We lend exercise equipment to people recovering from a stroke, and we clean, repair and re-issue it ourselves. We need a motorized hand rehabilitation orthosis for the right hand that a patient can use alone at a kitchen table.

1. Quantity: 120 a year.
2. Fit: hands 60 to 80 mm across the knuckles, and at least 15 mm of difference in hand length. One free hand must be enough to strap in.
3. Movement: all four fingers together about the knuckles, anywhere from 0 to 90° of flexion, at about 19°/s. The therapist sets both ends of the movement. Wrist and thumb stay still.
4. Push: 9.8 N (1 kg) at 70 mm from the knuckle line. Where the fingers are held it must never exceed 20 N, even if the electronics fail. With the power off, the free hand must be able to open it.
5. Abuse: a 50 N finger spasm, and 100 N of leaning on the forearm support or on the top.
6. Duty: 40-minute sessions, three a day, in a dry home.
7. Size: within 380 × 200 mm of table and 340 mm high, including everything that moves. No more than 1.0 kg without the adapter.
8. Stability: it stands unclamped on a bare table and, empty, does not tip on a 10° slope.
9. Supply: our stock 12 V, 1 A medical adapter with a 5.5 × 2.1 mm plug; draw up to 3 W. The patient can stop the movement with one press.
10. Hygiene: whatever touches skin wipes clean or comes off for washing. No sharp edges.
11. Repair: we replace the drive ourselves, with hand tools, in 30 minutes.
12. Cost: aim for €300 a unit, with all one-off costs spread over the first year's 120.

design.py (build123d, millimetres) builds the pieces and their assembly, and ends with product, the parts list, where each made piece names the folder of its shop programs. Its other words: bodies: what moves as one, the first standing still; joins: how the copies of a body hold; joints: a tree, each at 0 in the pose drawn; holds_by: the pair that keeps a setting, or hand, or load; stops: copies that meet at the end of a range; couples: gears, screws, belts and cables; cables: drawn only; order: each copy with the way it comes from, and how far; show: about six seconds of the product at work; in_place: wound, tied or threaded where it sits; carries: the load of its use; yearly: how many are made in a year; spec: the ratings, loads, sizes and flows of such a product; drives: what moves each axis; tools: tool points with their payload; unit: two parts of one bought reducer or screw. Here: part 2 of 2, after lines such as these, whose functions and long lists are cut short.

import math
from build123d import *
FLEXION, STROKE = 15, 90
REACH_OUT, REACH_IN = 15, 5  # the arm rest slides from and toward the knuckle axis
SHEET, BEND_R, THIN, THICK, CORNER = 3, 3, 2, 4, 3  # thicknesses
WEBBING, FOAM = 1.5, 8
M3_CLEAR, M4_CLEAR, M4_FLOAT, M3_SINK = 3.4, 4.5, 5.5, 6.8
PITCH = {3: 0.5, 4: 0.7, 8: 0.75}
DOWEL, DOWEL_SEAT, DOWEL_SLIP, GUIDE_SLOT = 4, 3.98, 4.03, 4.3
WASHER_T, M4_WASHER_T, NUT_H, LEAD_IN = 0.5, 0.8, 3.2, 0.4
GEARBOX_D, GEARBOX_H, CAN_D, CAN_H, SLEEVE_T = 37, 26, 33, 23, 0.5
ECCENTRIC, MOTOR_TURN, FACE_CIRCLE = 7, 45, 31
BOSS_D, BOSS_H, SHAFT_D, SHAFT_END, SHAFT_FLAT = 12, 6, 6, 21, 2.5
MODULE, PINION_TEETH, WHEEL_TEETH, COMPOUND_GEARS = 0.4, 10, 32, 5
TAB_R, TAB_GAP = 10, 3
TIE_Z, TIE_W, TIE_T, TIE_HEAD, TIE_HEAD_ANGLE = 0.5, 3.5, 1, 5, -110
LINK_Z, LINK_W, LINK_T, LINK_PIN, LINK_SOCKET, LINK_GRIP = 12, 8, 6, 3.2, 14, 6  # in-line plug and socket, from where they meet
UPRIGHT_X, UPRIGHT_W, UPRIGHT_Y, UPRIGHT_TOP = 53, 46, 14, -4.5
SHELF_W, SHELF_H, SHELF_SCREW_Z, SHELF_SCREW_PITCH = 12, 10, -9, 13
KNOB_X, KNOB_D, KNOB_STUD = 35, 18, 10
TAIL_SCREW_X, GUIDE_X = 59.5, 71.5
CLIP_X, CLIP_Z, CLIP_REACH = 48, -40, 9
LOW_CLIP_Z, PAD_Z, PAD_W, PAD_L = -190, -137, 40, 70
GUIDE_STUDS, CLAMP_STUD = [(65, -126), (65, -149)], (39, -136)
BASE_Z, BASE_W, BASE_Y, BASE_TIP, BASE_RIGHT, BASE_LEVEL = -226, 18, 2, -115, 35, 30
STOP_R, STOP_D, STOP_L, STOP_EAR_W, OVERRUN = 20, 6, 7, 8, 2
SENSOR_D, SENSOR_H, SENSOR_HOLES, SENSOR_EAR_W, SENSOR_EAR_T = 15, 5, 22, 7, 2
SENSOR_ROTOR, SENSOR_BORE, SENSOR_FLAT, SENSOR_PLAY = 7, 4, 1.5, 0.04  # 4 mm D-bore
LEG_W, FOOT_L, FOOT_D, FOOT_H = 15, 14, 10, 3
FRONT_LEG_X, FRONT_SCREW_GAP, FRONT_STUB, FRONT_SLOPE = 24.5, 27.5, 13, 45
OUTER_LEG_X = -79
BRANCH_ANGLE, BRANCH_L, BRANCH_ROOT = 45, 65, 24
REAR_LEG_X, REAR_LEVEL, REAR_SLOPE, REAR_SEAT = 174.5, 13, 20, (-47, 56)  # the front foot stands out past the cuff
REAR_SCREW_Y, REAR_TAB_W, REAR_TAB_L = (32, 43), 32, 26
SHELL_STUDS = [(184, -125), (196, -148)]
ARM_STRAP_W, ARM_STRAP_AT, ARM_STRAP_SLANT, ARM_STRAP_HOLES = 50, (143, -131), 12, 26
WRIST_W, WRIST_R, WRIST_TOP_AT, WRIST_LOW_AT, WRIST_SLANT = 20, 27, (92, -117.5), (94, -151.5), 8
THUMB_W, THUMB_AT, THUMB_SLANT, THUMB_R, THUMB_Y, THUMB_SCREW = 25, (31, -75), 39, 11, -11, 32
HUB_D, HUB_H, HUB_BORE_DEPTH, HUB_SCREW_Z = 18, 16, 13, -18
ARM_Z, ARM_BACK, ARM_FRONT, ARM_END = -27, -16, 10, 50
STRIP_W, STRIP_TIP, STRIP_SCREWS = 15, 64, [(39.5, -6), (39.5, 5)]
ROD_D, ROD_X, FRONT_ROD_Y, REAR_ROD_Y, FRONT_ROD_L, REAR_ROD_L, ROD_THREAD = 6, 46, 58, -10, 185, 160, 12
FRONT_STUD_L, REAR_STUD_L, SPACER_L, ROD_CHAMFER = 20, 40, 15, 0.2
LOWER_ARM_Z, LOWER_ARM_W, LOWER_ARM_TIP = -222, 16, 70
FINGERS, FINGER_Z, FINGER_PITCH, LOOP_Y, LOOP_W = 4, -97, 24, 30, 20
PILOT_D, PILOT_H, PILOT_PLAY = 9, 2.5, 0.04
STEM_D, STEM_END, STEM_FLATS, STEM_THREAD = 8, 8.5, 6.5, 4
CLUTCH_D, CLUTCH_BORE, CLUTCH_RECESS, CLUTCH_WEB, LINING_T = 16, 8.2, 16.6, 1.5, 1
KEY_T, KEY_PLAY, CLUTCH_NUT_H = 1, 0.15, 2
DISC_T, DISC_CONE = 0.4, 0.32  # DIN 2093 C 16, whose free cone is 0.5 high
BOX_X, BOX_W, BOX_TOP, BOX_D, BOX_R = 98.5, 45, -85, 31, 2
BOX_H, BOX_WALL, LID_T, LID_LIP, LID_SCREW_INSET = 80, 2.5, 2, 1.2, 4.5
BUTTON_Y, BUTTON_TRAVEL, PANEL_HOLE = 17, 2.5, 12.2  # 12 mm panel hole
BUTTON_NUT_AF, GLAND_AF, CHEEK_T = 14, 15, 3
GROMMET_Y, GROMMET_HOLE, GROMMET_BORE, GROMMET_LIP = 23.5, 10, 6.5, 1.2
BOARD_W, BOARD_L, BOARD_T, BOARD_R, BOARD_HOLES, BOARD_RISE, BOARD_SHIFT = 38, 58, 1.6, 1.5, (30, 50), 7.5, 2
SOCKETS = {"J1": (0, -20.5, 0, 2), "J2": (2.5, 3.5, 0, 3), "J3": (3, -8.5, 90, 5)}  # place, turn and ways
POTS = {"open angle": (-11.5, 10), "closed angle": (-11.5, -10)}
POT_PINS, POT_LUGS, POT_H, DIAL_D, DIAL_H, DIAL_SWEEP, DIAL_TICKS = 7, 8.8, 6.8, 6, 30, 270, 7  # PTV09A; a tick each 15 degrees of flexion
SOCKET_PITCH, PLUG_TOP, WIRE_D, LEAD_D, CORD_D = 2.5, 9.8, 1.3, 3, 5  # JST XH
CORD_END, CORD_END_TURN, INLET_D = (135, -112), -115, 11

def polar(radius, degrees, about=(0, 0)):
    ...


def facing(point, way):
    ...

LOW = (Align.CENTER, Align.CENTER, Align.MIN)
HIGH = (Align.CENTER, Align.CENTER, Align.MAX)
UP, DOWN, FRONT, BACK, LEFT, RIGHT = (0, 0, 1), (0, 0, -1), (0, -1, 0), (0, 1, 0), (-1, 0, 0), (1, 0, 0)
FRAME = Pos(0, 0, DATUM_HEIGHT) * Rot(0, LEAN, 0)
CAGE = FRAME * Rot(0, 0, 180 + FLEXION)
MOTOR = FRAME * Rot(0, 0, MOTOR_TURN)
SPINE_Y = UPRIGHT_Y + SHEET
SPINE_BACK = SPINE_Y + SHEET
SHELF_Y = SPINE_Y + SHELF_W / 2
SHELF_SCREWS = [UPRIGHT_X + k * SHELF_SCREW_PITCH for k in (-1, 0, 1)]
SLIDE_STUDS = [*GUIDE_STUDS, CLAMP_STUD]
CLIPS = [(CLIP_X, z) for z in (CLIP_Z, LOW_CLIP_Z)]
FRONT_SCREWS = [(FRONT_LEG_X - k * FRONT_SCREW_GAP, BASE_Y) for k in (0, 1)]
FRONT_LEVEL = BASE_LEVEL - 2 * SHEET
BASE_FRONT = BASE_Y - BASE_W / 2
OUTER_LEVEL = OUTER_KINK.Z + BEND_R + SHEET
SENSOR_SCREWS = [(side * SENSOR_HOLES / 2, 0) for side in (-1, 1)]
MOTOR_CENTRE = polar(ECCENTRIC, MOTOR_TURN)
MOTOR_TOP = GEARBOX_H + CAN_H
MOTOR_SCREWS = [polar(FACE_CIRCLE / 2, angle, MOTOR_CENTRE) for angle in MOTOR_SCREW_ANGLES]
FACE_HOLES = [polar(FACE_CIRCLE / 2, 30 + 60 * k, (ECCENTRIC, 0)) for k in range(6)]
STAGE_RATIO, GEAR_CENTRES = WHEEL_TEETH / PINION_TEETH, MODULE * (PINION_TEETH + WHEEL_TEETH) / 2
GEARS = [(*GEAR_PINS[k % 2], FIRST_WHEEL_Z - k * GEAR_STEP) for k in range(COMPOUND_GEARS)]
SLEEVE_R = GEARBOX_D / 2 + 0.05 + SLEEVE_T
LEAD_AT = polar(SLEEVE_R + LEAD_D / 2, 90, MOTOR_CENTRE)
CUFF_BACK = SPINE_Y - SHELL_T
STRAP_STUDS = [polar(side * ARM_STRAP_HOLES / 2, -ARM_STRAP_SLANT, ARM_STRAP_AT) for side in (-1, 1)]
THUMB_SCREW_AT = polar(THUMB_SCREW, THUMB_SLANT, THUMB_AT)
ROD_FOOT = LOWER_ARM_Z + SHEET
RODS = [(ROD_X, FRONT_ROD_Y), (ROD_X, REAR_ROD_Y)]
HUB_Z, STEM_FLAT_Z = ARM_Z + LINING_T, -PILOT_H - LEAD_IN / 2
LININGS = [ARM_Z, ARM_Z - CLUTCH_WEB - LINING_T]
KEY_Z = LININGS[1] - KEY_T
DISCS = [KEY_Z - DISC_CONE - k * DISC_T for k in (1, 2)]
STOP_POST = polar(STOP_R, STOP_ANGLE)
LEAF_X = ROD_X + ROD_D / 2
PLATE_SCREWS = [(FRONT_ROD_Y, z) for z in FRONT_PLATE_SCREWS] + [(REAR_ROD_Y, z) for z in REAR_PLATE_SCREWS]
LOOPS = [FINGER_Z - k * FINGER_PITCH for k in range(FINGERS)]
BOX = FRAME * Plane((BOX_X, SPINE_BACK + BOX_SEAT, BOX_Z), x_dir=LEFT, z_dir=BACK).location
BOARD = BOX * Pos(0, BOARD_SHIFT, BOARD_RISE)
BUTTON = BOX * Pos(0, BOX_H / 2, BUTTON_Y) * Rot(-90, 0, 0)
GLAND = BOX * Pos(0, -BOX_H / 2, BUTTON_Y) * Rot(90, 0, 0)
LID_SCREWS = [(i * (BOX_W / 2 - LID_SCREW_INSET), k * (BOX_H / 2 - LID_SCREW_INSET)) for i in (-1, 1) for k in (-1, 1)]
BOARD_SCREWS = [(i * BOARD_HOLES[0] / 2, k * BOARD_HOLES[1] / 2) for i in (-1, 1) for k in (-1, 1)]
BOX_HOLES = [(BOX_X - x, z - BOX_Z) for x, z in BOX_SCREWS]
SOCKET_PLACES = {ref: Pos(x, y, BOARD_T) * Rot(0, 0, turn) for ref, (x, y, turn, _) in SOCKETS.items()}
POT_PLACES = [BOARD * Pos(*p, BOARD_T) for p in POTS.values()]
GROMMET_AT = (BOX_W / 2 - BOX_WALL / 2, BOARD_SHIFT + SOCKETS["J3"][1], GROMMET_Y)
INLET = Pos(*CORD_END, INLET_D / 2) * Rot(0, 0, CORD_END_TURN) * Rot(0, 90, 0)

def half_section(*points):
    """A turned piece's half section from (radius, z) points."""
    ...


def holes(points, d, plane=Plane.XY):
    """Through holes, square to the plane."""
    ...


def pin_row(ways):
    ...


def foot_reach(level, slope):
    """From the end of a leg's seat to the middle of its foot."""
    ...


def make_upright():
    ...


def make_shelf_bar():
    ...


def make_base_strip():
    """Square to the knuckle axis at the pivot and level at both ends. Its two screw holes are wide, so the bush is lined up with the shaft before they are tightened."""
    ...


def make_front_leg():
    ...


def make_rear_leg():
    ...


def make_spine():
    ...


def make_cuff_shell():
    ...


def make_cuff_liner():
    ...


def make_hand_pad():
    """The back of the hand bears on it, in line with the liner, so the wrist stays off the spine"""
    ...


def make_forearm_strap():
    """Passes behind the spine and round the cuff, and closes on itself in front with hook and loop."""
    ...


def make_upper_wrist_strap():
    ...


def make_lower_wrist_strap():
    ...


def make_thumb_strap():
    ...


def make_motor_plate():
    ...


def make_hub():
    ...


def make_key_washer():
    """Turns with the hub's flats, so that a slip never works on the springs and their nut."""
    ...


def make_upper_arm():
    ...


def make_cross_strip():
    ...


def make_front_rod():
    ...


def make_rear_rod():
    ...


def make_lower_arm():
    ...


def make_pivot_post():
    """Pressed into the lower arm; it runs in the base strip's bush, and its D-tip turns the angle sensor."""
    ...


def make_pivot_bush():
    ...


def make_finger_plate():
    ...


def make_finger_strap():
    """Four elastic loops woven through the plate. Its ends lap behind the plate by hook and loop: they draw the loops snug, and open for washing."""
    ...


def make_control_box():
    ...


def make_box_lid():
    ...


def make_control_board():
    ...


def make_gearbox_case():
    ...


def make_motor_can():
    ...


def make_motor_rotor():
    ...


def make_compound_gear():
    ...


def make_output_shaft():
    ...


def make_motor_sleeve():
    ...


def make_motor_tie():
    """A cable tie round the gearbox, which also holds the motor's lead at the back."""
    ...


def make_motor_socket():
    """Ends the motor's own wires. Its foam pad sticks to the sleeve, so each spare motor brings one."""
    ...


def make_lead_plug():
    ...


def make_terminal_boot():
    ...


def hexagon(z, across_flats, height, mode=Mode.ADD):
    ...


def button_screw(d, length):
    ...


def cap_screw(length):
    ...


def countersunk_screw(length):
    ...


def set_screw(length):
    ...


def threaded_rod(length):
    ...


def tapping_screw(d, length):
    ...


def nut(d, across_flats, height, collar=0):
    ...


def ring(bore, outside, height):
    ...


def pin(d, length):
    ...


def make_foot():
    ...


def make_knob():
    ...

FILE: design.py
def make_clamp_nut():
    with BuildPart() as wing_nut:
        Cone(4, 3.2, 5.2, align=LOW)
        with BuildSketch(Plane.XZ):
            Polygon((-3, 1.8), (3, 1.8), (10, 7), (10, 9.2), (6.8, 10.4), (2.8, 5.2), (-2.8, 5.2), (-6.8, 10.4), (-10, 9.2), (-10, 7), align=None)
        extrude(amount=0.8, both=True)
        Hole(2)
    return wing_nut.part


def make_disc_spring():
    bore, rim = CLUTCH_BORE / 2, CLUTCH_D / 2
    with BuildPart() as spring:
        revolve(half_section((bore, 0), (rim, DISC_CONE), (rim, DISC_CONE + DISC_T), (bore, DISC_T)))
    return spring.part


def make_angle_sensor():
    with BuildPart() as sensor:
        with BuildSketch():
            SlotCenterToCenter(SENSOR_HOLES, SENSOR_EAR_W)
        extrude(amount=-SENSOR_EAR_T)
        Cylinder(SENSOR_D / 2, SENSOR_H, align=HIGH)
        Box(2 * LEAD_D, SENSOR_D / 2 + 2, SENSOR_H, align=(Align.CENTER, Align.MIN, Align.MAX))  # lead's spout
        Cylinder(SENSOR_ROTOR / 2 + 0.15, SENSOR_H - 0.4, align=HIGH, mode=Mode.SUBTRACT)
        holes([(0, 0)], SENSOR_BORE + 1)
        holes(SENSOR_SCREWS, M3_CLEAR)
    return sensor.part


def make_sensor_rotor():
    with BuildPart() as rotor:
        Cylinder(SENSOR_ROTOR / 2, SENSOR_H - 1, align=HIGH)
        with BuildSketch():
            Circle(SENSOR_BORE / 2)
            with Locations((SENSOR_FLAT, 0)):
                Rectangle(SENSOR_BORE, SENSOR_BORE, align=(Align.MIN, Align.CENTER), mode=Mode.SUBTRACT)
        extrude(amount=-SENSOR_H, mode=Mode.SUBTRACT)
    return rotor.part


def make_range_pot():
    with BuildPart() as pot:
        Box(12, 9.7, POT_H, align=LOW)
        with Locations((0, 0, POT_H)):
            Hole(DIAL_D / 2 + 0.05, POT_H - 2)
        with Locations(*[(POT_PINS, along) for along in pin_row(3)]):
            Box(0.3, 0.8, 6)
            with Locations((0, 0, 3)):
                Box(1.2, 0.8, 0.3, align=(Align.MAX, Align.CENTER, Align.MAX))
        with GridLocations(0, POT_LUGS, 1, 2):
            Box(1.8, 0.6, 3, align=HIGH)
    return pot.part


def make_range_dial():
    with BuildPart() as dial:
        with Locations((0, 0, DIAL_H)):
            Cylinder(DIAL_D / 2, DIAL_H - 2.1, align=HIGH)
        chamfer(dial.edges().group_by(Axis.Z)[-1], LEAD_IN)
        with Locations((0, -1, DIAL_H)):  # pointer
            Box(1, DIAL_D, 1.2, align=(Align.CENTER, Align.MIN, Align.MAX), mode=Mode.SUBTRACT)
    return dial.part


def make_button_body():
    with BuildPart() as button:
        revolve(half_section((0, -15), (5.5, -15), (5.5, -8), (6, -8), (6, 0), (6.9, 0), (6.9, 6.5), (4.8, 6.5), (4.8, 1), (0, 1)))
        with BuildSketch():  # spanner flats
            RegularPolygon(BUTTON_NUT_AF / 2, 8, major_radius=False, rotation=22.5)
            Circle(6, mode=Mode.SUBTRACT)
        extrude(amount=4)
        with Locations(*[(side * SOCKET_PITCH / 2, 0, -15) for side in (-1, 1)]):
            Box(0.5, 2.8, 6, align=HIGH)
    return button.part


def make_button_cap():
    with BuildPart() as cap:
        with Locations((0, 0, 1 + BUTTON_TRAVEL)):
            Cylinder(4.7, 8, align=LOW)
        fillet(cap.edges().group_by(Axis.Z)[-1], 1.2)
    return cap.part


def make_gland():
    with BuildPart() as gland:
        revolve(half_section((0, -8), (6, -8), (6, 5.5), (7.5, 5.5), (7.5, 17), (6, 22), (0, 22)))
        hexagon(0, GLAND_AF, 3.5)
        hexagon(7, GLAND_AF, 9)
        Hole(CORD_D / 2 + 0.05)
    return gland.part


def make_grommet():
    bore, seat, lip, wall = GROMMET_BORE / 2, GROMMET_HOLE / 2, GROMMET_HOLE / 2 + GROMMET_LIP, BOX_WALL / 2
    with BuildPart() as grommet:
        revolve(half_section((bore, -wall - GROMMET_LIP), (lip, -wall - GROMMET_LIP), (lip, -wall), (seat, -wall), (seat, wall), (lip, wall), (lip, wall + GROMMET_LIP), (bore, wall + GROMMET_LIP)))
    return grommet.part


def make_cable_clip():
    r = LEAD_D / 2 + 1
    with BuildPart() as clip:
        with BuildSketch():
            with Locations((CLIP_REACH, r)):
                Circle(r)
            with Locations((-4, 0)):
                Rectangle(CLIP_REACH + 4, 2, align=Align.MIN)
            with Locations((CLIP_REACH, r)):
                Circle(LEAD_D / 2 - 0.1, mode=Mode.SUBTRACT)
        extrude(amount=4, both=True)
        holes([(0, 0)], M3_CLEAR, Plane.XZ)
    return clip.part


def make_lead_tie():
    """Pulled tight round both leads inside the box: it can't pass the grommet."""
    with BuildPart() as tie:
        with BuildSketch():
            SlotCenterToCenter(LEAD_D, LEAD_D + 2 * TIE_T)
            with Locations((0, LEAD_D / 2)):
                Rectangle(TIE_HEAD - 1, TIE_W, align=(Align.CENTER, Align.MIN))
            SlotCenterToCenter(LEAD_D, LEAD_D, mode=Mode.SUBTRACT)
        extrude(amount=-2.5)
    return tie.part


def header(ways):
    span = (ways - 1) * SOCKET_PITCH
    with BuildPart() as socket:
        with Locations((0, -0.5)):
            Box(span + 4.9, 5.75, 7, align=LOW)
        with Locations((0, -0.5, 2)):
            Box(span + 3.4, 4.25, 5, align=LOW, mode=Mode.SUBTRACT)
        with Locations((0, 2, 2)):  # keyway
            Box(1.6, 1, 5, align=LOW, mode=Mode.SUBTRACT)
        with GridLocations(SOCKET_PITCH, 0, ways, 1):
            Box(0.64, 0.64, 3.2, align=HIGH)
    return socket.part


def housing(ways):
    span = (ways - 1) * SOCKET_PITCH
    with BuildPart() as plug:
        with Locations((0, -0.5, 2)):
            Box(span + 3.3, 4.15, PLUG_TOP - 2, align=LOW)
        with Locations((0, 1.9, 2)):  # key
            Box(1.4, 0.9, 6, align=LOW)
        with Locations((0, -0.5, PLUG_TOP)):
            Box(span + 4.7, 4.15, 1, align=HIGH)
    return plug.part


def make_supply_inlet():
    """In-line socket for the adapter's 5.5 x 2.1 plug."""
    r = INLET_D / 2
    with BuildPart() as inlet:
        revolve(half_section((0, 0), (3.2, 0), (4, 10), (r, 12), (r, 34), (2.8, 34), (2.8, 24), (1, 24), (1, 32), (0, 32)))
    return inlet.part


if __name__ == "__main__":
    foot, washer, washer_m4 = make_foot(), ring(3.2, 7, WASHER_T), ring(4.3, 9, M4_WASHER_T)
    lock_m3, lock_m4, nut_m4 = nut(3, 5.5, 2.4, 1.6), nut(4, 7, NUT_H, 1.8), nut(4, 7, NUT_H)
    m3x5, m3x8, m3x10 = (button_screw(3, length) for length in (5, 8, 10))
    shell_stud, strap_stud, slide_stud = pin(3, 10), pin(3, 12), pin(4, 16)
    m4x10, m4x12, m4x16 = (button_screw(4, length) for length in (10, 12, 16))
    board_screw, lid_screw = tapping_screw(2.2, 6.5), tapping_screw(2.9, 9.5)
    gear, lining, disc = make_compound_gear(), ring(PILOT_D + 0.2, CLUTCH_D, LINING_T), make_disc_spring()
    clip, pot, dial = make_cable_clip(), make_range_pot(), make_range_dial()

    front_reach, rear_reach = foot_reach(FRONT_LEVEL, FRONT_SLOPE), foot_reach(REAR_LEVEL, REAR_SLOPE)
    feet = [
        (FRONT_LEG_X, BASE_Y - FRONT_STUB - front_reach),
        polar(BRANCH_L + front_reach, 90 + BRANCH_ANGLE, FRONT_SCREWS[1]),
        (REAR_LEG_X, REAR_SEAT[0] - rear_reach),
        (REAR_LEG_X, REAR_SEAT[1] + rear_reach),
        (OUTER_LEG_X, BASE_FRONT - SHEET - foot_reach(OUTER_LEVEL, FRONT_SLOPE)),
    ]
    leg_nuts = [(*p, FRONT_LEVEL - SHEET) for p in FRONT_SCREWS] + [(REAR_LEG_X, y, REAR_LEVEL - SHEET) for y in REAR_SCREW_Y]
    strap_seats = [(x, SPINE_BACK + WEBBING, z) for x, z in STRAP_STUDS]
    thumb_seat = FRAME * facing((THUMB_SCREW_AT[0], UPRIGHT_Y - WEBBING, THUMB_SCREW_AT[1]), FRONT)
    *guide_seats, clamp_seat = (FRAME * facing((x, SPINE_BACK, z), BACK) for x, z in SLIDE_STUDS)
    boot = MOTOR * Pos(ECCENTRIC, 0, MOTOR_TOP) * Rot(0, 0, -20)

    assembly = Compound(children=[
        FRAME * Pos(0, UPRIGHT_Y, 0) * make_upright(),  # Upright-1
        FRAME * Pos(0, 0, BASE_Z) * make_base_strip(),  # Base strip-1
        Pos(FRONT_LEG_X, BASE_Y, FRONT_LEVEL) * make_front_leg(),  # Front leg-1
        FRAME * Pos(0, SPINE_Y, 0) * make_spine(),  # Spine-1
        Pos(REAR_LEG_X, 0, REAR_LEVEL) * make_rear_leg(),  # Rear leg-1
        *[Pos(*p, FOOT_H) * foot for p in feet],  # Foot
        *[Pos(*p, BASE_LEVEL) * washer_m4 for p in FRONT_SCREWS],  # Base washer
        *[Pos(*p, BASE_LEVEL + M4_WASHER_T) * m4x16 for p in FRONT_SCREWS],  # Front leg screw
        *[Pos(REAR_LEG_X, y, REAR_LEVEL + SHEET) * m4x12 for y in REAR_SCREW_Y],  # Rear leg screw
        *[facing(p, DOWN) * lock_m4 for p in leg_nuts],  # Leg nut
        *[FRAME * facing((x, UPRIGHT_Y, z), BACK) * slide_stud for x, z in SLIDE_STUDS],  # Slide stud
        *[seat * washer_m4 for seat in guide_seats],  # Slide washer
        *[seat * Pos(0, 0, M4_WASHER_T) * lock_m4 for seat in guide_seats],  # Spine nut
        clamp_seat * washer_m4,  # Clamp washer-1
        clamp_seat * Pos(0, 0, M4_WASHER_T) * make_clamp_nut(),  # Clamp nut-1
        FRAME * Pos(UPRIGHT_X, UPRIGHT_Y, PAD_Z) * Rot(90, 0, 0) * make_hand_pad(),  # Hand pad-1
        FRAME * Pos(UPRIGHT_X, SHELF_Y, -THICK) * make_shelf_bar(),  # Shelf bar-1
        *[FRAME * facing((x, UPRIGHT_Y, SHELF_SCREW_Z), FRONT) * m3x10 for x in SHELF_SCREWS],  # Shelf screw
        FRAME * Pos(GUIDE_X, SHELF_Y, -12) * pin(DOWEL, 12),  # Guide pin-1
        FRAME * Pos(KNOB_X, SHELF_Y, 0) * make_knob(),  # Clamp knob-1
        FRAME * facing((TAIL_SCREW_X, SHELF_Y, -THICK - SHELF_H), DOWN) * cap_screw(14),  # Tail screw-1
        FRAME * facing((0, 0, BASE_Z), DOWN) * make_pivot_bush(),  # Pivot bush-1
        FRAME * Pos(*STOP_POST, BASE_Z) * ring(3, STOP_D, STOP_L),  # Stop post-1
        FRAME * facing((*STOP_POST, BASE_Z - SHEET), DOWN) * countersunk_screw(10),  # Stop screw-1
        FRAME * Pos(0, 0, BASE_Z - SHEET) * make_angle_sensor(),  # Angle sensor-1
        CAGE * Pos(0, 0, BASE_Z - SHEET - 0.5) * make_sensor_rotor(),  # Sensor rotor-1
        *[FRAME * facing((*p, BASE_Z - SHEET - SENSOR_EAR_T), DOWN) * m3x5 for p in SENSOR_SCREWS],  # Sensor screw
        FRAME * Pos(0, CUFF_BACK, 0) * make_cuff_shell(),  # Cuff shell-1
        *[FRAME * facing((x, CUFF_BACK, z), BACK) * shell_stud for x, z in SHELL_STUDS],  # Shell stud
        *[FRAME * facing((x, CUFF_BACK, z), BACK) * strap_stud for x, z in STRAP_STUDS],  # Strap stud
        FRAME * Pos(0, CUFF_BACK - FOAM, 0) * make_cuff_liner(),  # Cuff liner-1
        FRAME * Pos(ARM_STRAP_AT[0], 0, ARM_STRAP_AT[1]) * Rot(0, ARM_STRAP_SLANT, 0) * make_forearm_strap(),  # Forearm strap-1
        *[FRAME * facing(p, BACK) * washer for p in strap_seats],  # Stud washer
        *[FRAME * facing(p, BACK) * Pos(0, 0, WASHER_T) * lock_m3 for p in strap_seats],  # Strap nut
        *[FRAME * facing((x, SPINE_BACK, z), BACK) * lock_m3 for x, z in SHELL_STUDS],  # Shell nut
        FRAME * Pos(WRIST_TOP_AT[0], SPINE_Y, WRIST_TOP_AT[1]) * make_upper_wrist_strap(),  # Upper wrist strap-1
        FRAME * Pos(WRIST_LOW_AT[0], SPINE_Y, WRIST_LOW_AT[1]) * Rot(0, WRIST_SLANT, 0) * make_lower_wrist_strap(),  # Lower wrist strap-1
        FRAME * Pos(THUMB_AT[0], UPRIGHT_Y, THUMB_AT[1]) * Rot(0, -THUMB_SLANT, 0) * make_thumb_strap(),  # Thumb strap-1
        thumb_seat * washer,  # Strap washer-1
        thumb_seat * Pos(0, 0, WASHER_T) * m3x5,  # Strap screw-1
        FRAME * make_motor_plate(),  # Motor plate-1
        MOTOR * make_gearbox_case(),  # Gearbox case-1
        boot * Pos(0, 0, -CAN_H) * make_motor_can(),  # Motor can-1
        MOTOR * Pos(ECCENTRIC, 0, GEARBOX_H) * make_motor_rotor(),  # Motor rotor-1
        MOTOR * Pos(*GEARS[0]) * gear,  # First gear-1
        MOTOR * Pos(*GEARS[1]) * gear,  # Second gear-1
        MOTOR * Pos(*GEARS[2]) * gear,  # Third gear-1
        MOTOR * Pos(*GEARS[3]) * gear,  # Fourth gear-1
        MOTOR * Pos(*GEARS[4]) * gear,  # Fifth gear-1
        CAGE * make_output_shaft(),  # Output shaft-1
        MOTOR * Pos(ECCENTRIC, 0, 0) * make_motor_sleeve(),  # Motor sleeve-1
        FRAME * Pos(*MOTOR_CENTRE, TIE_Z) * make_motor_tie(),  # Motor tie-1
        FRAME * Pos(*MOTOR_CENTRE, LINK_Z) * make_motor_socket(),  # Motor socket-1
        FRAME * Pos(*MOTOR_CENTRE, LINK_Z) * make_lead_plug(),  # Lead plug-1
        boot * Pos(TAB_R, 0, 0) * make_terminal_boot(),  # Terminal boot-1
        *[FRAME * facing((*p, -THICK), DOWN) * washer for p in MOTOR_SCREWS],  # Motor washer
        *[FRAME * facing((*p, -THICK - WASHER_T), DOWN) * m3x8 for p in MOTOR_SCREWS],  # Motor screw
        CAGE * Pos(0, 0, HUB_Z) * make_hub(),  # Hub-1
        CAGE * facing((SHAFT_FLAT + 12, 0, HUB_SCREW_Z), RIGHT) * cap_screw(12),  # Hub screw-1
        *[CAGE * Pos(0, 0, z) * lining for z in LININGS],  # Friction washer
        CAGE * Pos(0, 0, KEY_Z) * make_key_washer(),  # Key washer-1
        *[CAGE * Pos(0, 0, z) * disc for z in DISCS],  # Disc spring
        CAGE * facing((0, 0, DISCS[-1]), DOWN) * nut(STEM_D, 11, CLUTCH_NUT_H),  # Clutch nut-1
        CAGE * Pos(0, 0, ARM_Z) * make_upper_arm(),  # Upper arm-1
        CAGE * Pos(0, 0, ARM_Z) * make_cross_strip(),  # Cross strip-1
        *[CAGE * Pos(*p, ARM_Z + THICK) * m3x8 for p in STRIP_SCREWS],  # Strip screw
        CAGE * Pos(*RODS[0], ARM_Z + THICK) * set_screw(FRONT_STUD_L),  # Front rod stud-1
        *[CAGE * Pos(*RODS[0], z) * nut_m4 for z in (ARM_Z - NUT_H, ROD_FOOT + FRONT_ROD_L)],  # Front jam nut
        CAGE * Pos(*RODS[0], ROD_FOOT) * make_front_rod(),  # Front rod-1
        CAGE * Pos(*RODS[1], ARM_Z) * threaded_rod(REAR_STUD_L),  # Rear rod stud-1
        CAGE * Pos(*RODS[1], ARM_Z - THICK - SPACER_L) * ring(4.2, ROD_D, SPACER_L),  # Spacer-1
        *[CAGE * Pos(*RODS[1], z) * nut_m4 for z in (ARM_Z - THICK - SPACER_L - NUT_H, ROD_FOOT + REAR_ROD_L)],  # Rear jam nut
        CAGE * Pos(*RODS[1], ROD_FOOT) * make_rear_rod(),  # Rear rod-1
        CAGE * Pos(0, 0, LOWER_ARM_Z) * make_lower_arm(),  # Lower arm-1
        CAGE * Pos(0, 0, LOWER_ARM_Z) * make_pivot_post(),  # Pivot post-1
        *[CAGE * facing((*p, LOWER_ARM_Z), DOWN) * m4x10 for p in RODS],  # Rod screw
        CAGE * make_finger_plate(),  # Finger plate-1
        *[CAGE * facing((LEAF_X + THIN, y, z), RIGHT) * m3x8 for y, z in PLATE_SCREWS],  # Plate screw
        CAGE * Pos(0, LOOP_Y, 0) * make_finger_strap(),  # Finger strap-1
        BOX * make_control_box(),  # Control box-1
        *[BOX * Pos(*p, BOX_WALL) * washer for p in BOX_HOLES],  # Box washer
        *[BOX * Pos(*p, BOX_WALL + WASHER_T) * m3x8 for p in BOX_HOLES],  # Box screw
        BOARD * make_control_board(),  # Control board-1
        *[BOARD * Pos(*p, BOARD_T) * board_screw for p in BOARD_SCREWS],  # Board screw
        BOARD * SOCKET_PLACES["J1"] * header(SOCKETS["J1"][-1]),  # Socket-1
        BOARD * SOCKET_PLACES["J1"] * housing(SOCKETS["J1"][-1]),  # Plug-1
        BOARD * SOCKET_PLACES["J2"] * header(SOCKETS["J2"][-1]),  # Button socket-1
        BOARD * SOCKET_PLACES["J2"] * housing(SOCKETS["J2"][-1]),  # Button plug-1
        BOARD * SOCKET_PLACES["J3"] * header(SOCKETS["J3"][-1]),  # Drive socket-1
        BOARD * SOCKET_PLACES["J3"] * housing(SOCKETS["J3"][-1]),  # Drive plug-1
        *[place * pot for place in POT_PLACES],  # Range pot
        *[place * Rot(0, 0, side * DIAL_SWEEP / 2) * dial for place, side in zip(POT_PLACES, (1, -1))],  # Range dial
        BUTTON * make_button_body(),  # Button body-1
        BUTTON * make_button_cap(),  # Button cap-1
        BUTTON * Pos(0, 0, -BOX_WALL - 2) * Rot(0, 0, 90) * nut(12, BUTTON_NUT_AF, 2),  # Button nut-1
        GLAND * make_gland(),  # Cord gland-1
        GLAND * Pos(0, 0, -BOX_WALL - 4) * Rot(0, 0, 90) * nut(12, GLAND_AF, 4),  # Gland nut-1
        BOX * facing(GROMMET_AT, RIGHT) * make_grommet(),  # Grommet-1
        BOX * Plane(GROMMET_AT, x_dir=BACK, z_dir=RIGHT).offset(-BOX_WALL / 2 - GROMMET_LIP).location * make_lead_tie(),  # Lead tie-1
        BOX * Pos(0, 0, BOX_D) * make_box_lid(),  # Box lid-1
        *[BOX * Pos(*p, BOX_D + LID_T) * lid_screw for p in LID_SCREWS],  # Lid screw
        *[FRAME * Pos(x, SPINE_Y, z) * clip for x, z in CLIPS],  # Cable clip
        *[FRAME * facing((x, UPRIGHT_Y, z), FRONT) * washer for x, z in CLIPS],  # Clip washer
        *[FRAME * facing((x, UPRIGHT_Y - WASHER_T, z), FRONT) * m3x10 for x, z in CLIPS],  # Clip screw
        *[FRAME * facing((x, SPINE_Y + 2, z), BACK) * lock_m3 for x, z in CLIPS],  # Clip nut
        INLET * make_supply_inlet(),  # Supply inlet-1
    ])


def spot(place, *point):
    return [round(v, 3) for v in (place * Pos(*point)).position]


def way(place, direction):
    return [round(v, 5) for v in ((place * Pos(*direction)).position - place.position).normalized()]


def copies(piece, count):
    return [f"{piece}-{k + 1}" for k in range(count)]


def put(names, place=FRAME, direction=UP, travel=30):
    return {"put": [names] if isinstance(names, str) else names, "from": way(place, direction), "travel": travel}


def thread(d, start, end, male=False, pitch=None):
    return {"male": male, "d": d, "pitch": pitch or PITCH[d], "from": list(start), "to": list(end)}


def made(folder, material="aluminium 5052-H32", finish="aluminium", **more):
    return {"folder": folder, "material": material, "finish": finish, **more}


def standard(size, finish="stainless steel", **more):
    return {"bought": size, "finish": finish, **more}


def unit(name, finish, material, grams, **more):
    return {"bought": name, "finish": finish, "material": material, "grams": grams, **more}


LEVEL = Pos(0, 0, 0)
AXIS = way(FRAME, UP)
WHITE, BLACK = "#e9e9f8 fabric", "black plastic"
GEARMOTOR = "37 mm DC gear motor, 520 frame, 12 V 2 W, with spur gearbox of about 1000:1"
SENSOR = "hollow-shaft rotary position sensor, 10k conductive plastic, 4 mm D-bore, with a three-core lead"
POTENTIOMETER = "9 mm potentiometer PTV09A, 10k linear, 30 mm shaft with pointer"
PUSHBUTTON = "latching push button switch, 12 mm, 30 V 3 A"
STAGES = [f"{nth} gear" for nth in ("First", "Second", "Third", "Fourth", "Fifth")]
MOTOR_PARTS = ["Gearbox case-1", "Motor can-1", "Motor rotor-1", *[f"{stage}-1" for stage in STAGES], "Output shaft-1"]
TRAIN = [("fingers", "Output shaft-1"), *[(f"gear {k}", f"{STAGES[k - 1]}-1") for k in range(COMPOUND_GEARS, 0, -1)], ("rotor", "Motor rotor-1")]
CUFF_STUDS = copies("Shell stud", 2) + copies("Strap stud", 2)
SOCKET_PIECES, PLUG_PIECES = ["Socket", "Button socket", "Drive socket"], ["Plug", "Button plug", "Drive plug"]
SOCKET_COPIES, PLUG_COPIES = ([f"{piece}-1" for piece in pieces] for pieces in (SOCKET_PIECES, PLUG_PIECES))
POT_COPIES, DIAL_COPIES = copies("Range pot", len(POTS)), copies("Range dial", len(POTS))
SLIP_RANGE = [-FLEXION - OVERRUN, STROKE - FLEXION + OVERRUN]
CLIP_EYE = (CLIP_X + CLIP_REACH, SPINE_Y + LEAD_D / 2 + 1)
LEAD_END = BOX_W / 2 - 10


def via(body, place, point, direction):
    return [body, spot(place, *point), way(place, direction)]


def into_plug(ref, pin):
    return via("rest", BOARD * SOCKET_PLACES[ref], (pin_row(SOCKETS[ref][-1])[pin], 0, PLUG_TOP), DOWN)


def into_box(clip_z, side):
    """A lead's way through its clip, over a bow that takes up the arm rest's travel, and through the grommet; side 1 comes from above."""
    y = GROMMET_AT[1] + side * LEAD_D / 2
    return [
        via("frame", FRAME, (*CLIP_EYE, clip_z + side * 5), (0, 0, -side)),
        via("frame", FRAME, (*CLIP_EYE, clip_z - side * 6), (0, 0, -side)),
        via("rest", BOX, (BOX_W / 2 + 30, y + side * 18, GROMMET_Y + 5), (0, -side, 0)),
        via("rest", BOX, (BOX_W / 2 + 3, y, GROMMET_Y), LEFT),
        via("rest", BOX, (LEAD_END, y, GROMMET_Y), LEFT),
    ]


def lead_core(side, pin):
    """From the end of a lead's sheath into the five-way plug."""
    return [via("rest", BOX, (LEAD_END, GROMMET_AT[1] + side * LEAD_D / 2, GROMMET_Y), LEFT), into_plug("J3", pin)]


def motor_wire(side):
    cap = MOTOR * Pos(ECCENTRIC, 0, MOTOR_TOP) * Rot(0, 0, -20)
    return [
        via("frame", cap, (TAB_R + 1.4, -side * TAB_GAP / 2, 2), RIGHT),
        via("frame", cap, (CAN_D / 2 - 1.5, -side * 0.75, 2.2), RIGHT),
        via("frame", FRAME, (21 + side * 0.75, 19, MOTOR_TOP - 8), (-0.3, 0.5, -1)),
        via("frame", FRAME, (MOTOR_CENTRE[0] + side * SOCKET_PITCH / 2, MOTOR_CENTRE[1] + SLEEVE_R + LINK_PIN, LINK_Z + LINK_SOCKET), DOWN),
    ]


def short_wire(start, side, ref, toward):
    """From the button or the cord, over a small arch, into an outer pin of a plug."""
    pin = -(side > 0)
    first, x, y = side * SOCKET_PITCH / 2, SOCKETS[ref][0] + pin_row(SOCKETS[ref][-1])[pin], BOARD_SHIFT + SOCKETS[ref][1]
    return [
        via("rest", BOX, (first, start, BUTTON_Y), (0, toward, 0)),
        via("rest", BOX, (first, y - toward * 9.5, BUTTON_Y + 4.5), UP),
        via("rest", BOX, ((first + x) / 2, y - toward * 4.75, BUTTON_Y + 9.3), (x - first, toward * 9.5, 0)),
        via("rest", BOX, (x, y, BUTTON_Y + 4.5), DOWN),
        into_plug(ref, pin),
    ]


MOTOR_LEAD = [
    via("frame", FRAME, (*LEAD_AT, LINK_Z - LINK_GRIP), DOWN),
    via("frame", FRAME, (*LEAD_AT, -1), DOWN),
    via("frame", FRAME, (14, 35, -14), (1, 0.6, 0)),
    via("frame", FRAME, (42, 36, -16), (1, -0.4, -0.3)),
    *into_box(CLIP_Z, 1),
]
SENSOR_LEAD = [
    via("frame", FRAME, (0, SENSOR_D / 2 + 2, BASE_Z - SHEET - SENSOR_H / 2), BACK),
    via("frame", FRAME, (14, 25, BASE_Z - SHEET - 1), (1, 0.1, 0.2)),
    via("frame", FRAME, (42, 24, BASE_Z + 8), (1, -0.1, 0.5)),
    *into_box(LOW_CLIP_Z, -1),
]
CORD = [
    via("rest", GLAND, (0, 0, -8), UP),
    via("rest", GLAND, (0, 0, 24), UP),
    via("rest", LEVEL, (82, 32, 17), (1, -0.3, -0.5)),
    via("rest", LEVEL, (130, 5, 4), (1, -0.9, 0)),
    via("frame", INLET, (0, 0, 0), UP),
]
CORES = ((-1, "red plastic"), (1, BLACK))

product = {
    "name": "Motorised hand rehabilitation orthosis",
    "yearly": 120,
    "pieces": {
        "Upright": made("upright", threads=[thread(3, (THUMB_SCREW_AT[0], 0, THUMB_SCREW_AT[1]), (THUMB_SCREW_AT[0], SHEET, THUMB_SCREW_AT[1]))]),
        "Base strip": made("base_strip"),
        "Front leg": made("front_leg"),
        "Rear leg": made("rear_leg"),
        "Spine": made("spine"),
        "Shelf bar": made("shelf_bar", "aluminium 6061-T6"),
        "Motor plate": made("motor_plate", "aluminium 6061-T6"),
        "Cuff shell": made("cuff_shell", finish="black anodised aluminium"),
        "Cuff liner": made("cuff_liner", "foam", "#787878 foam"),
        "Hand pad": made("hand_pad", "foam", "#787878 foam"),
        "Forearm strap": made("forearm_strap", "fabric", WHITE),
        "Upper wrist strap": made("upper_wrist_strap", "fabric", WHITE),
        "Lower wrist strap": made("lower_wrist_strap", "fabric", WHITE),
        "Thumb strap": made("thumb_strap", "fabric", WHITE),
        "Finger strap": made("finger_strap", "fabric", WHITE),
        "Hub": made("hub", "brass C360", "brass", threads=[thread(STEM_D, (0, 0, -STEM_END), (0, 0, STEM_THREAD - STEM_END), True)]),
        "Key washer": made("key_washer", "stainless steel 304", "stainless steel"),
        "Upper arm": made("upper_arm", "aluminium 6061-T6"),
        "Cross strip": made("cross_strip", "aluminium 6061-T6"),
        "Lower arm": made("lower_arm"),
        "Front rod": made("front_rod", "aluminium 6061-T6"),
        "Rear rod": made("rear_rod", "aluminium 6061-T6"),
        "Finger plate": made("finger_plate"),
        "Pivot post": made("pivot_post", "free-cutting steel 11SMnPb30", "blackened steel"),
        "Pivot bush": made("pivot_bush", "phosphor bronze", "bronze"),
        "Control box": made("control_box", "PA12", BLACK),
        "Box lid": made("box_lid", "PA12", BLACK),
        "Control board": made("control_board", "FR4", "green plastic"),
        "Gearbox case": unit(GEARMOTOR, "zinc steel", "steel", 75, threads=[thread(3, (*p, 0), (*p, 4)) for p in FACE_HOLES]),
        "Motor can": unit(GEARMOTOR, "zinc steel", "steel", 55),
        "Motor rotor": unit(GEARMOTOR, "steel", "steel", 32),
        **{stage: unit(GEARMOTOR, "steel", "steel", 3) for stage in STAGES},
        "Output shaft": unit(GEARMOTOR, "steel", "steel", 9),
        "Motor sleeve": unit("self-adhesive PVC insulating tape, 19 wide", "#26282c plastic", "PVC", 4),
        "Terminal boot": unit("insulating terminal boot", "black rubber", "rubber", 0.4),
        "Motor tie": unit("nylon cable tie 3.5 x 150", BLACK, "PA6", 0.7),
        "Motor socket": unit("two-way in-line socket, 2.5 mm pitch, 3 A, with adhesive foam pad", "white plastic", "PA6", 0.5),
        "Lead plug": unit("two-way in-line plug, 2.5 mm pitch, 3 A", "white plastic", "PA6", 0.4),
        "Lead tie": unit("nylon cable tie 2.5 x 100, cut short", BLACK, "PA6", 0.1),
        "Friction washer": unit("friction washer 9.2 x 16 x 1, moulded lining", "#4a4038 plastic", "phenolic laminate", 0.2),
        "Disc spring": unit("disc spring DIN 2093 C 16 (16 x 8.2 x 0.4)", "blackened steel", "spring steel", 0.5),
        "Clutch nut": unit("panel nut M8x0.75", "zinc steel", "steel", 0.9, threads=[thread(STEM_D, (0, 0, 0), (0, 0, CLUTCH_NUT_H))]),
        "Angle sensor": unit(SENSOR, "grey plastic", "PBT-GF30", 2),
        "Sensor rotor": unit(SENSOR, "white plastic", "acetal (POM)", 0.2),
        "Range pot": unit(POTENTIOMETER, "zinc steel", "PBT-GF30", 1.5),
        "Range dial": unit(POTENTIOMETER, BLACK, "PA6", 0.9),
        "Button body": unit(PUSHBUTTON, BLACK, "PA6", 4, threads=[thread(12, (0, 0, 0), (0, 0, -8), True, 0.75)]),
        "Button cap": unit(PUSHBUTTON, "#e0202c plastic", "ABS", 0.6),
        "Button nut": unit("panel nut M12x0.75", "zinc steel", "brass", 1, threads=[thread(12, (0, 0, 0), (0, 0, 2), pitch=0.75)]),
        "Cord gland": standard("GLAND M12", BLACK),
        "Gland nut": unit("gland lock nut M12x1.5", BLACK, "PA6", 0.5, threads=[thread(12, (0, 0, 0), (0, 0, 4), pitch=1.5)]),
        "Grommet": unit("slit grommet 6.5 x 10 for a 2.5 mm wall", "black rubber", "rubber", 0.3),
        "Cable clip": unit("nylon P-clip for 3 mm cable", BLACK, "PA6", 0.5),
        **{piece: unit(f"JST B{ways}B-XH-A header, 3 A", "white plastic", "PA6", ways / 8) for piece, (*_, ways) in zip(SOCKET_PIECES, SOCKETS.values())},
        **{piece: unit(f"JST XHP-{ways} plug, 3 A", "white plastic", "PA6", ways / 10) for piece, (*_, ways) in zip(PLUG_PIECES, SOCKETS.values())},
        "Supply inlet": unit("in-line DC socket 5.5 x 2.1 for a 12 V 1 A medical mains adapter", BLACK, "PVC", 6),
        "Clamp knob": unit("cross knob 18 mm with M4x10 stud", BLACK, "steel", 3, threads=[thread(4, (0, 0, 0), (0, 0, -KNOB_STUD), True)]),
        "Spacer": unit("round spacer 4.2 x 6 x 15", "aluminium", "aluminium 6061-T6", 0.6),
        "Foot": standard("FOOT 10x3", "grey rubber"),
        "Guide pin": standard("ISO2338 4x12"),
        "Stop post": unit("round spacer 6 x 7, tapped M3", "zinc steel", "free-cutting steel 11SMnPb30", 1.1, threads=[thread(3, (0, 0, 0), (0, 0, STOP_L))]),
        "Slide stud": standard("STUD M4x16"),
        "Shell stud": standard("STUD M3x10"),
        "Strap stud": standard("STUD M3x12"),
        "Front leg screw": standard("ISO7380 M4x16"),
        "Rear leg screw": standard("ISO7380 M4x12"),
        "Rod screw": standard("ISO7380 M4x10"),
        "Shelf screw": standard("ISO7380 M3x10"),
        "Clip screw": standard("ISO7380 M3x10", "blackened steel"),
        "Stop screw": standard("ISO10642 M3x10"),
        "Tail screw": standard("ISO4762 M4x14"),
        "Hub screw": standard("ISO4762 M4x12"),
        "Front rod stud": standard("ISO4026 M4x20", "zinc steel", material="alloy steel 42CrMo4"),  # class 45H
        "Rear rod stud": standard("ROD M4x40", "zinc steel", material="alloy steel 42CrMo4"),  # class 10.9
        "Board screw": standard("TAPPING 2.2x6.5"),
        "Lid screw": standard("TAPPING 2.9x9.5"),
        "Clamp nut": standard("DIN315 M4"),
        "Slide washer": standard("NYLON M4", "white plastic"),
        "Front jam nut": standard("ISO4032 M4", "blackened steel"),
        "Rear jam nut": standard("ISO4032 M4"),
        **{f"{use} screw": standard("ISO7380 M3x5") for use in ("Strap", "Sensor")},
        **{f"{use} screw": standard("ISO7380 M3x8") for use in ("Motor", "Strip", "Plate", "Box")},
        **{f"{use} nut": standard("ISO10511 M3") for use in ("Strap", "Shell", "Clip")},
        **{f"{use} nut": standard("ISO10511 M4") for use in ("Leg", "Spine")},
        **{f"{use} washer": standard("ISO7089 M3") for use in ("Stud", "Strap", "Motor", "Box", "Clip")},
        **{f"{use} washer": standard("ISO7089 M4") for use in ("Base", "Clamp")},
    },

    "bodies": {
        "frame": ["Upright-1"],
        "rest": [
            "Spine-1", "Rear leg-1", *copies("Rear leg screw", 2), *copies("Leg nut", 4)[2:], *copies("Foot", 4)[2:],
            "Cuff shell-1", *CUFF_STUDS, *copies("Shell nut", 2), "Cuff liner-1", "Forearm strap-1", *copies("Stud washer", 2), *copies("Strap nut", 2),
            "Upper wrist strap-1", "Lower wrist strap-1", "Control box-1", *copies("Box washer", 2), *copies("Box screw", 2),
            "Control board-1", *copies("Board screw", 4), *SOCKET_COPIES, *PLUG_COPIES, *POT_COPIES, "Button body-1", "Button nut-1",
            "Cord gland-1", "Gland nut-1", "Grommet-1", "Lead tie-1", "Box lid-1", *copies("Lid screw", 4),
        ],
        "hub": ["Output shaft-1", "Hub-1", "Hub screw-1", *copies("Friction washer", 2), "Key washer-1", *copies("Disc spring", 2), "Clutch nut-1"],
        "cage": [
            "Upper arm-1", "Cross strip-1", *copies("Strip screw", 2),
            "Front rod stud-1", *copies("Front jam nut", 2), "Front rod-1", "Rear rod stud-1", "Spacer-1", *copies("Rear jam nut", 2), "Rear rod-1",
            "Lower arm-1", "Pivot post-1", "Sensor rotor-1", *copies("Rod screw", 2), "Finger plate-1", *copies("Plate screw", 4), "Finger strap-1",
        ],
        "button": ["Button cap-1"],
        **{name: [copy] for name, copy in zip(POTS, DIAL_COPIES)},
        **{body: [copy] for body, copy in TRAIN[1:]},
    },
    "joins": [
        *[[foot, leg, "glue"] for foot, leg in zip(copies("Foot", 5), ["Front leg-1"] * 2 + ["Rear leg-1"] * 2 + ["Base strip-1"])],
        *[[stud, "Cuff shell-1", "press"] for stud in CUFF_STUDS],
        *[[stud, "Upright-1", "press"] for stud in copies("Slide stud", len(SLIDE_STUDS))],
        *[[part, "Control board-1", "solder"] for part in SOCKET_COPIES + POT_COPIES],
        # The plugs hold by a detent in their housings
        *[[plug, socket, "press"] for plug, socket in zip(PLUG_COPIES, SOCKET_COPIES)],
        ["Guide pin-1", "Shelf bar-1", "press"],
        ["Pivot bush-1", "Base strip-1", "press"],
        ["Pivot post-1", "Lower arm-1", "press"],
        ["Cuff liner-1", "Cuff shell-1", "glue"],
        ["Hand pad-1", "Upright-1", "glue"],
        ["Finger strap-1", "Finger plate-1", "tie"],
        ["Motor sleeve-1", "Gearbox case-1", "glue"],
        ["Motor tie-1", "Motor sleeve-1", "tie"],
        ["Motor socket-1", "Motor sleeve-1", "glue"],
        ["Lead plug-1", "Motor socket-1", "press"],
        ["Terminal boot-1", "Motor can-1", "glue"],
    ],
    "joints": [
        # Both bearings of the knuckle axis stay on the frame; the arm rest slides on three studs, and the two lock nuts are set just free.
        {"name": "knuckle setting", "type": "slide", "on": "frame", "moves": "rest", "at": spot(FRAME, CLAMP_STUD[0], SPINE_Y, CLAMP_STUD[1]), "axis": list(RIGHT),
         "range": [-REACH_IN, REACH_OUT], "holds_by": ["Clamp washer-1", "Spine-1"]},
        # The cage turns on the gearmotor's shaft above and in the pivot bush below. The two dials set where the stroke ends, anywhere within this range.
        {"name": "fingers", "type": "hinge", "on": "frame", "moves": "hub", "at": spot(FRAME, 0, 0, 0), "axis": AXIS, "range": [-FLEXION, STROKE - FLEXION]},
        # It gives way to a spasm or a jam, and lets the free hand open the cage when the motor stands.
        {"name": "clutch", "type": "hinge", "on": "hub", "moves": "cage", "at": spot(FRAME, 0, 0, ARM_Z), "axis": AXIS, "range": SLIP_RANGE,
         "holds_by": ["Friction washer-1", "Upper arm-1"]},
        *[{"name": f"gear {k + 1}", "type": "hinge", "on": "frame", "moves": f"gear {k + 1}", "at": spot(MOTOR, *p), "axis": AXIS} for k, p in enumerate(GEARS)],
        {"name": "rotor", "type": "hinge", "on": "frame", "moves": "rotor", "at": spot(MOTOR, ECCENTRIC, 0, GEARBOX_H), "axis": AXIS},
        *[{"name": name, "type": "hinge", "on": "rest", "moves": name, "at": spot(place, 0, 0, POT_H), "axis": way(place, DOWN), "range": [start, start + DIAL_SWEEP], "holds_by": [dial, pot]}
          for name, place, start, dial, pot in zip(POTS, POT_PLACES, (0, -DIAL_SWEEP), DIAL_COPIES, POT_COPIES)],
        {"name": "button", "type": "slide", "on": "rest", "moves": "button", "at": spot(BUTTON, 0, 0, 5), "axis": way(BUTTON, DOWN), "range": [0, BUTTON_TRAVEL],
         "holds_by": ["Button cap-1", "Button body-1"]},
    ],
    "stops": [
        *[{"joint": "knuckle setting", "at": end, "between": ["Spine-1", "Slide stud-1"]} for end in (-REACH_IN, REACH_OUT)],
        *[{"joint": "clutch", "at": end, "between": ["Lower arm-1", "Stop post-1"]} for end in SLIP_RANGE],
    ],
    "couples": [{"follows": fast, "drive": slow, "ratio": -STAGE_RATIO, "between": [pinion, wheel], "unit": True} for (slow, wheel), (fast, pinion) in zip(TRAIN, TRAIN[1:])],
    # Rated: 9.8 N on the fingers at 70 mm. Peak: the clutch slips, whatever the motor's current. The controller reverses at the dials' angles, or when the sensor shows the cage held up.
    "drives": [{"joint": "fingers", "by": ["Gearbox case-1", "Output shaft-1"], "rated": 0.7, "peak": 0.8, "speed": 19, "brake": False}],
    "tools": [{"on": "Finger plate-1", "at": spot(CAGE, LEAF_X, LOOP_Y + LOOP_W, sum(LOOPS) / FINGERS), "payload_kg": 1}],
    # 12 V, 1 A from a double-insulated mains adapter, which is left out: inlet, cord, J1, resettable fuse F1, diode D1.
    # 12 V motor rail: through the latching red button on J2, which cuts the drive, to the bridge U1 (0.11 A at the clutch's slip, limited to 0.19 A; the motor's own stall is 1 A).
    # 5 V, 20 mA: regulator U3 ahead of the button, for the controller U2, which senses the motor rail, and for the angle sensor and the two dials.
    # Gearmotor: U1 by pins 4 and 5 of J3, the two-core lead and its in-line plug. Angle sensor: U2 by pins 1 to 3 of J3 and its three-core lead.
    # J1, J2 and J3 have two, three and five ways, so each plug has one socket.
    "cables": [
        {"d": CORD_D, "finish": "black rubber", "through": CORD},
        *[{"d": WIRE_D, "finish": colour, "through": short_wire(8 - BOX_H / 2, side, "J1", 1)} for side, colour in CORES],
        *[{"d": WIRE_D, "finish": "red plastic", "through": short_wire(BOX_H / 2 - 20, side, "J2", -1)} for side, _ in CORES],
        *[{"d": WIRE_D, "finish": BLACK, "through": motor_wire(side)} for side, _ in CORES],
        *[{"d": LEAD_D, "finish": "black rubber", "through": lead} for lead in (MOTOR_LEAD, SENSOR_LEAD)],
        *[{"d": WIRE_D, "finish": f"{colour} plastic", "through": lead_core(-1, pin)} for pin, colour in enumerate(("red", "white", "black"))],
        *[{"d": WIRE_D, "finish": BLACK, "through": lead_core(1, pin)} for pin in (3, 4)],
    ],
    "order": [
        {"put": ["Front leg-1"]},
        {"group": "upright", "steps": [{"put": ["Upright-1"]}, put(copies("Slide stud", len(SLIDE_STUDS)), FRAME, FRONT)]},
        put("@upright", LEVEL),
        {"group": "base", "steps": [{"put": ["Base strip-1"]}, put("Pivot bush-1"), put("Stop screw-1", FRAME, DOWN), put("Stop post-1")]},
        put("@base", LEVEL, FRONT, 40),
        put(copies("Base washer", 2), LEVEL),
        put(copies("Front leg screw", 2), LEVEL),
        put(copies("Leg nut", 2), LEVEL, DOWN, 10),  # tightened last, with the cage on both bearings
        put("Spine-1", FRAME, BACK),
        put([*copies("Slide washer", 2), "Clamp washer-1"], FRAME, BACK),
        put([*copies("Spine nut", 2), "Clamp nut-1"], FRAME, BACK),
        put("Rear leg-1", LEVEL, RIGHT),
        put(copies("Rear leg screw", 2), LEVEL),
        put(copies("Leg nut", 4)[2:], LEVEL, DOWN, 7),
        put(copies("Foot", 5), LEVEL, DOWN, 5),
        {"group": "shelf", "steps": [{"put": ["Shelf bar-1"]}, put("Guide pin-1")]},
        put("@shelf", FRAME, BACK),
        put(copies("Shelf screw", 3), FRAME, FRONT),
        {"group": "shell", "steps": [{"put": ["Cuff shell-1"]}, put(CUFF_STUDS, FRAME, FRONT)]},
        put("@shell", FRAME, FRONT),
        put(copies("Shell nut", 2), FRAME, BACK),
        put("Cuff liner-1", FRAME, (0, -1, 1), 60),
        {"put": ["Forearm strap-1"], "in_place": "wound"},
        put(copies("Stud washer", 2), FRAME, BACK),
        put(copies("Strap nut", 2), FRAME, BACK),
        put(["Hand pad-1", "Thumb strap-1"], FRAME, FRONT, 80),
        put("Strap washer-1", FRAME, FRONT, 8),
        put("Strap screw-1", FRAME, FRONT, 8),
        {"put": ["Upper wrist strap-1"], "in_place": "threaded"},
        {"put": ["Lower wrist strap-1"], "in_place": "threaded"},
        put("Control box-1", BOX),
        put(copies("Box washer", 2), BOX, UP, 40),
        put(copies("Box screw", 2), BOX, UP, 40),
        put(["Gland nut-1", "Button nut-1"], BOX),
        put("Cord gland-1", GLAND, UP, 12),
        put(["Button body-1", "Button cap-1"], BUTTON),
        {"group": "board", "steps": [
            {"put": ["Control board-1"]},
            put(SOCKET_COPIES, BOX),
            *[put([pot, dial], BOX) for pot, dial in zip(POT_COPIES, DIAL_COPIES)],
        ]},
        put("@board", BOX, UP, 40),
        put(copies("Board screw", 4), BOX, UP, 40),
        {"group": "cage", "steps": [
            {"put": ["Hub-1"]},
            *[put(copy, CAGE, DOWN, 12) for copy in ("Friction washer-1", "Upper arm-1", "Friction washer-2", "Key washer-1", *copies("Disc spring", 2), "Clutch nut-1")],
            put("Rear rod stud-1", CAGE, UP, 45),
            put("Cross strip-1"),
            put([*copies("Strip screw", 2), "Front rod stud-1"]),
            put(["Spacer-1", "Front jam nut-1"], CAGE, DOWN, 45),
            put(["Rear jam nut-1", "Front jam nut-2"], CAGE, DOWN),
            put("Rear jam nut-2", CAGE, DOWN),
            put(["Front rod-1", "Rear rod-1"], CAGE, DOWN),
            {"group": "lower arm", "steps": [{"put": ["Lower arm-1"]}, put("Pivot post-1", CAGE, DOWN)]},
            put("@lower arm", CAGE, DOWN),
            put(copies("Rod screw", 2), CAGE, DOWN),
            put("Finger plate-1", CAGE, RIGHT, 60),
            put(copies("Plate screw", 4), CAGE, RIGHT),
            {"put": ["Finger strap-1"], "in_place": "threaded"},
        ]},
        put("@cage"),
        {"group": "head", "steps": [
            {"put": ["Motor plate-1"]},
            put(MOTOR_PARTS),
            put(copies("Motor washer", 4), FRAME, DOWN),
            put(copies("Motor screw", 4), FRAME, DOWN),
            {"put": ["Motor sleeve-1"], "in_place": "wound"},
            put("Motor socket-1", FRAME, BACK, 10),
            put("Lead plug-1", FRAME, DOWN, 5.5),
            put("Terminal boot-1"),
            {"put": ["Motor tie-1"], "in_place": "tied"},
        ]},
        put("@head"),
        put("Clamp knob-1"),
        put("Tail screw-1", FRAME, DOWN, 18),
        put("Hub screw-1", CAGE, RIGHT, 15),
        put(["Angle sensor-1", "Sensor rotor-1"], FRAME, DOWN, 8),
        put(copies("Sensor screw", 2), FRAME, DOWN, 8),
        put(copies("Cable clip", 2), FRAME, BACK),
        put(copies("Clip washer", 2), FRAME, FRONT),
        put(copies("Clip screw", 2), FRAME, FRONT),
        put(copies("Clip nut", 2), FRAME, BACK),
        put("Grommet-1", BOX, RIGHT, 10),
        put(PLUG_COPIES, BOX),  # the leads' contacts click into the five-way plug once they have passed the grommet
        {"put": ["Lead tie-1"], "in_place": "tied"},
        put("Box lid-1", BOX),
        put(copies("Lid screw", 4), BOX),
        put("Supply inlet-1", LEVEL),
    ],
    "show": [
        {"move": {"button": BUTTON_TRAVEL}, "seconds": 0.3},
        {"move": {"fingers": -FLEXION}, "seconds": 0.8, "steady": True},
        {"move": {"fingers": STROKE - FLEXION}, "seconds": 4.8, "steady": True},
        {"move": {"fingers": 0}, "seconds": 4, "steady": True},
        {"move": {"button": 0}, "seconds": 0.3},
    ],
    "carries": [{"on": ["Cuff shell-1"], "newtons": 100}],  # a forearm weighs 20 N; the rest is for leaning on it
    "spec": {
        "grams": 860, "volts": 12, "watts": 3,
        "loads": [
            {"on": "Finger plate-1", "newtons": 50, "way": way(CAGE, (-LOOP_Y, LEAF_X, 0)), "at": spot(CAGE, LEAF_X, LOOP_Y, sum(LOOPS) / FINGERS)},  # a spasm
            {"on": "Motor can-1", "newtons": 100, "way": list(DOWN), "at": spot(MOTOR, ECCENTRIC, 0, MOTOR_TOP)},  # a hand leaning on the motor
        ],
    },
}
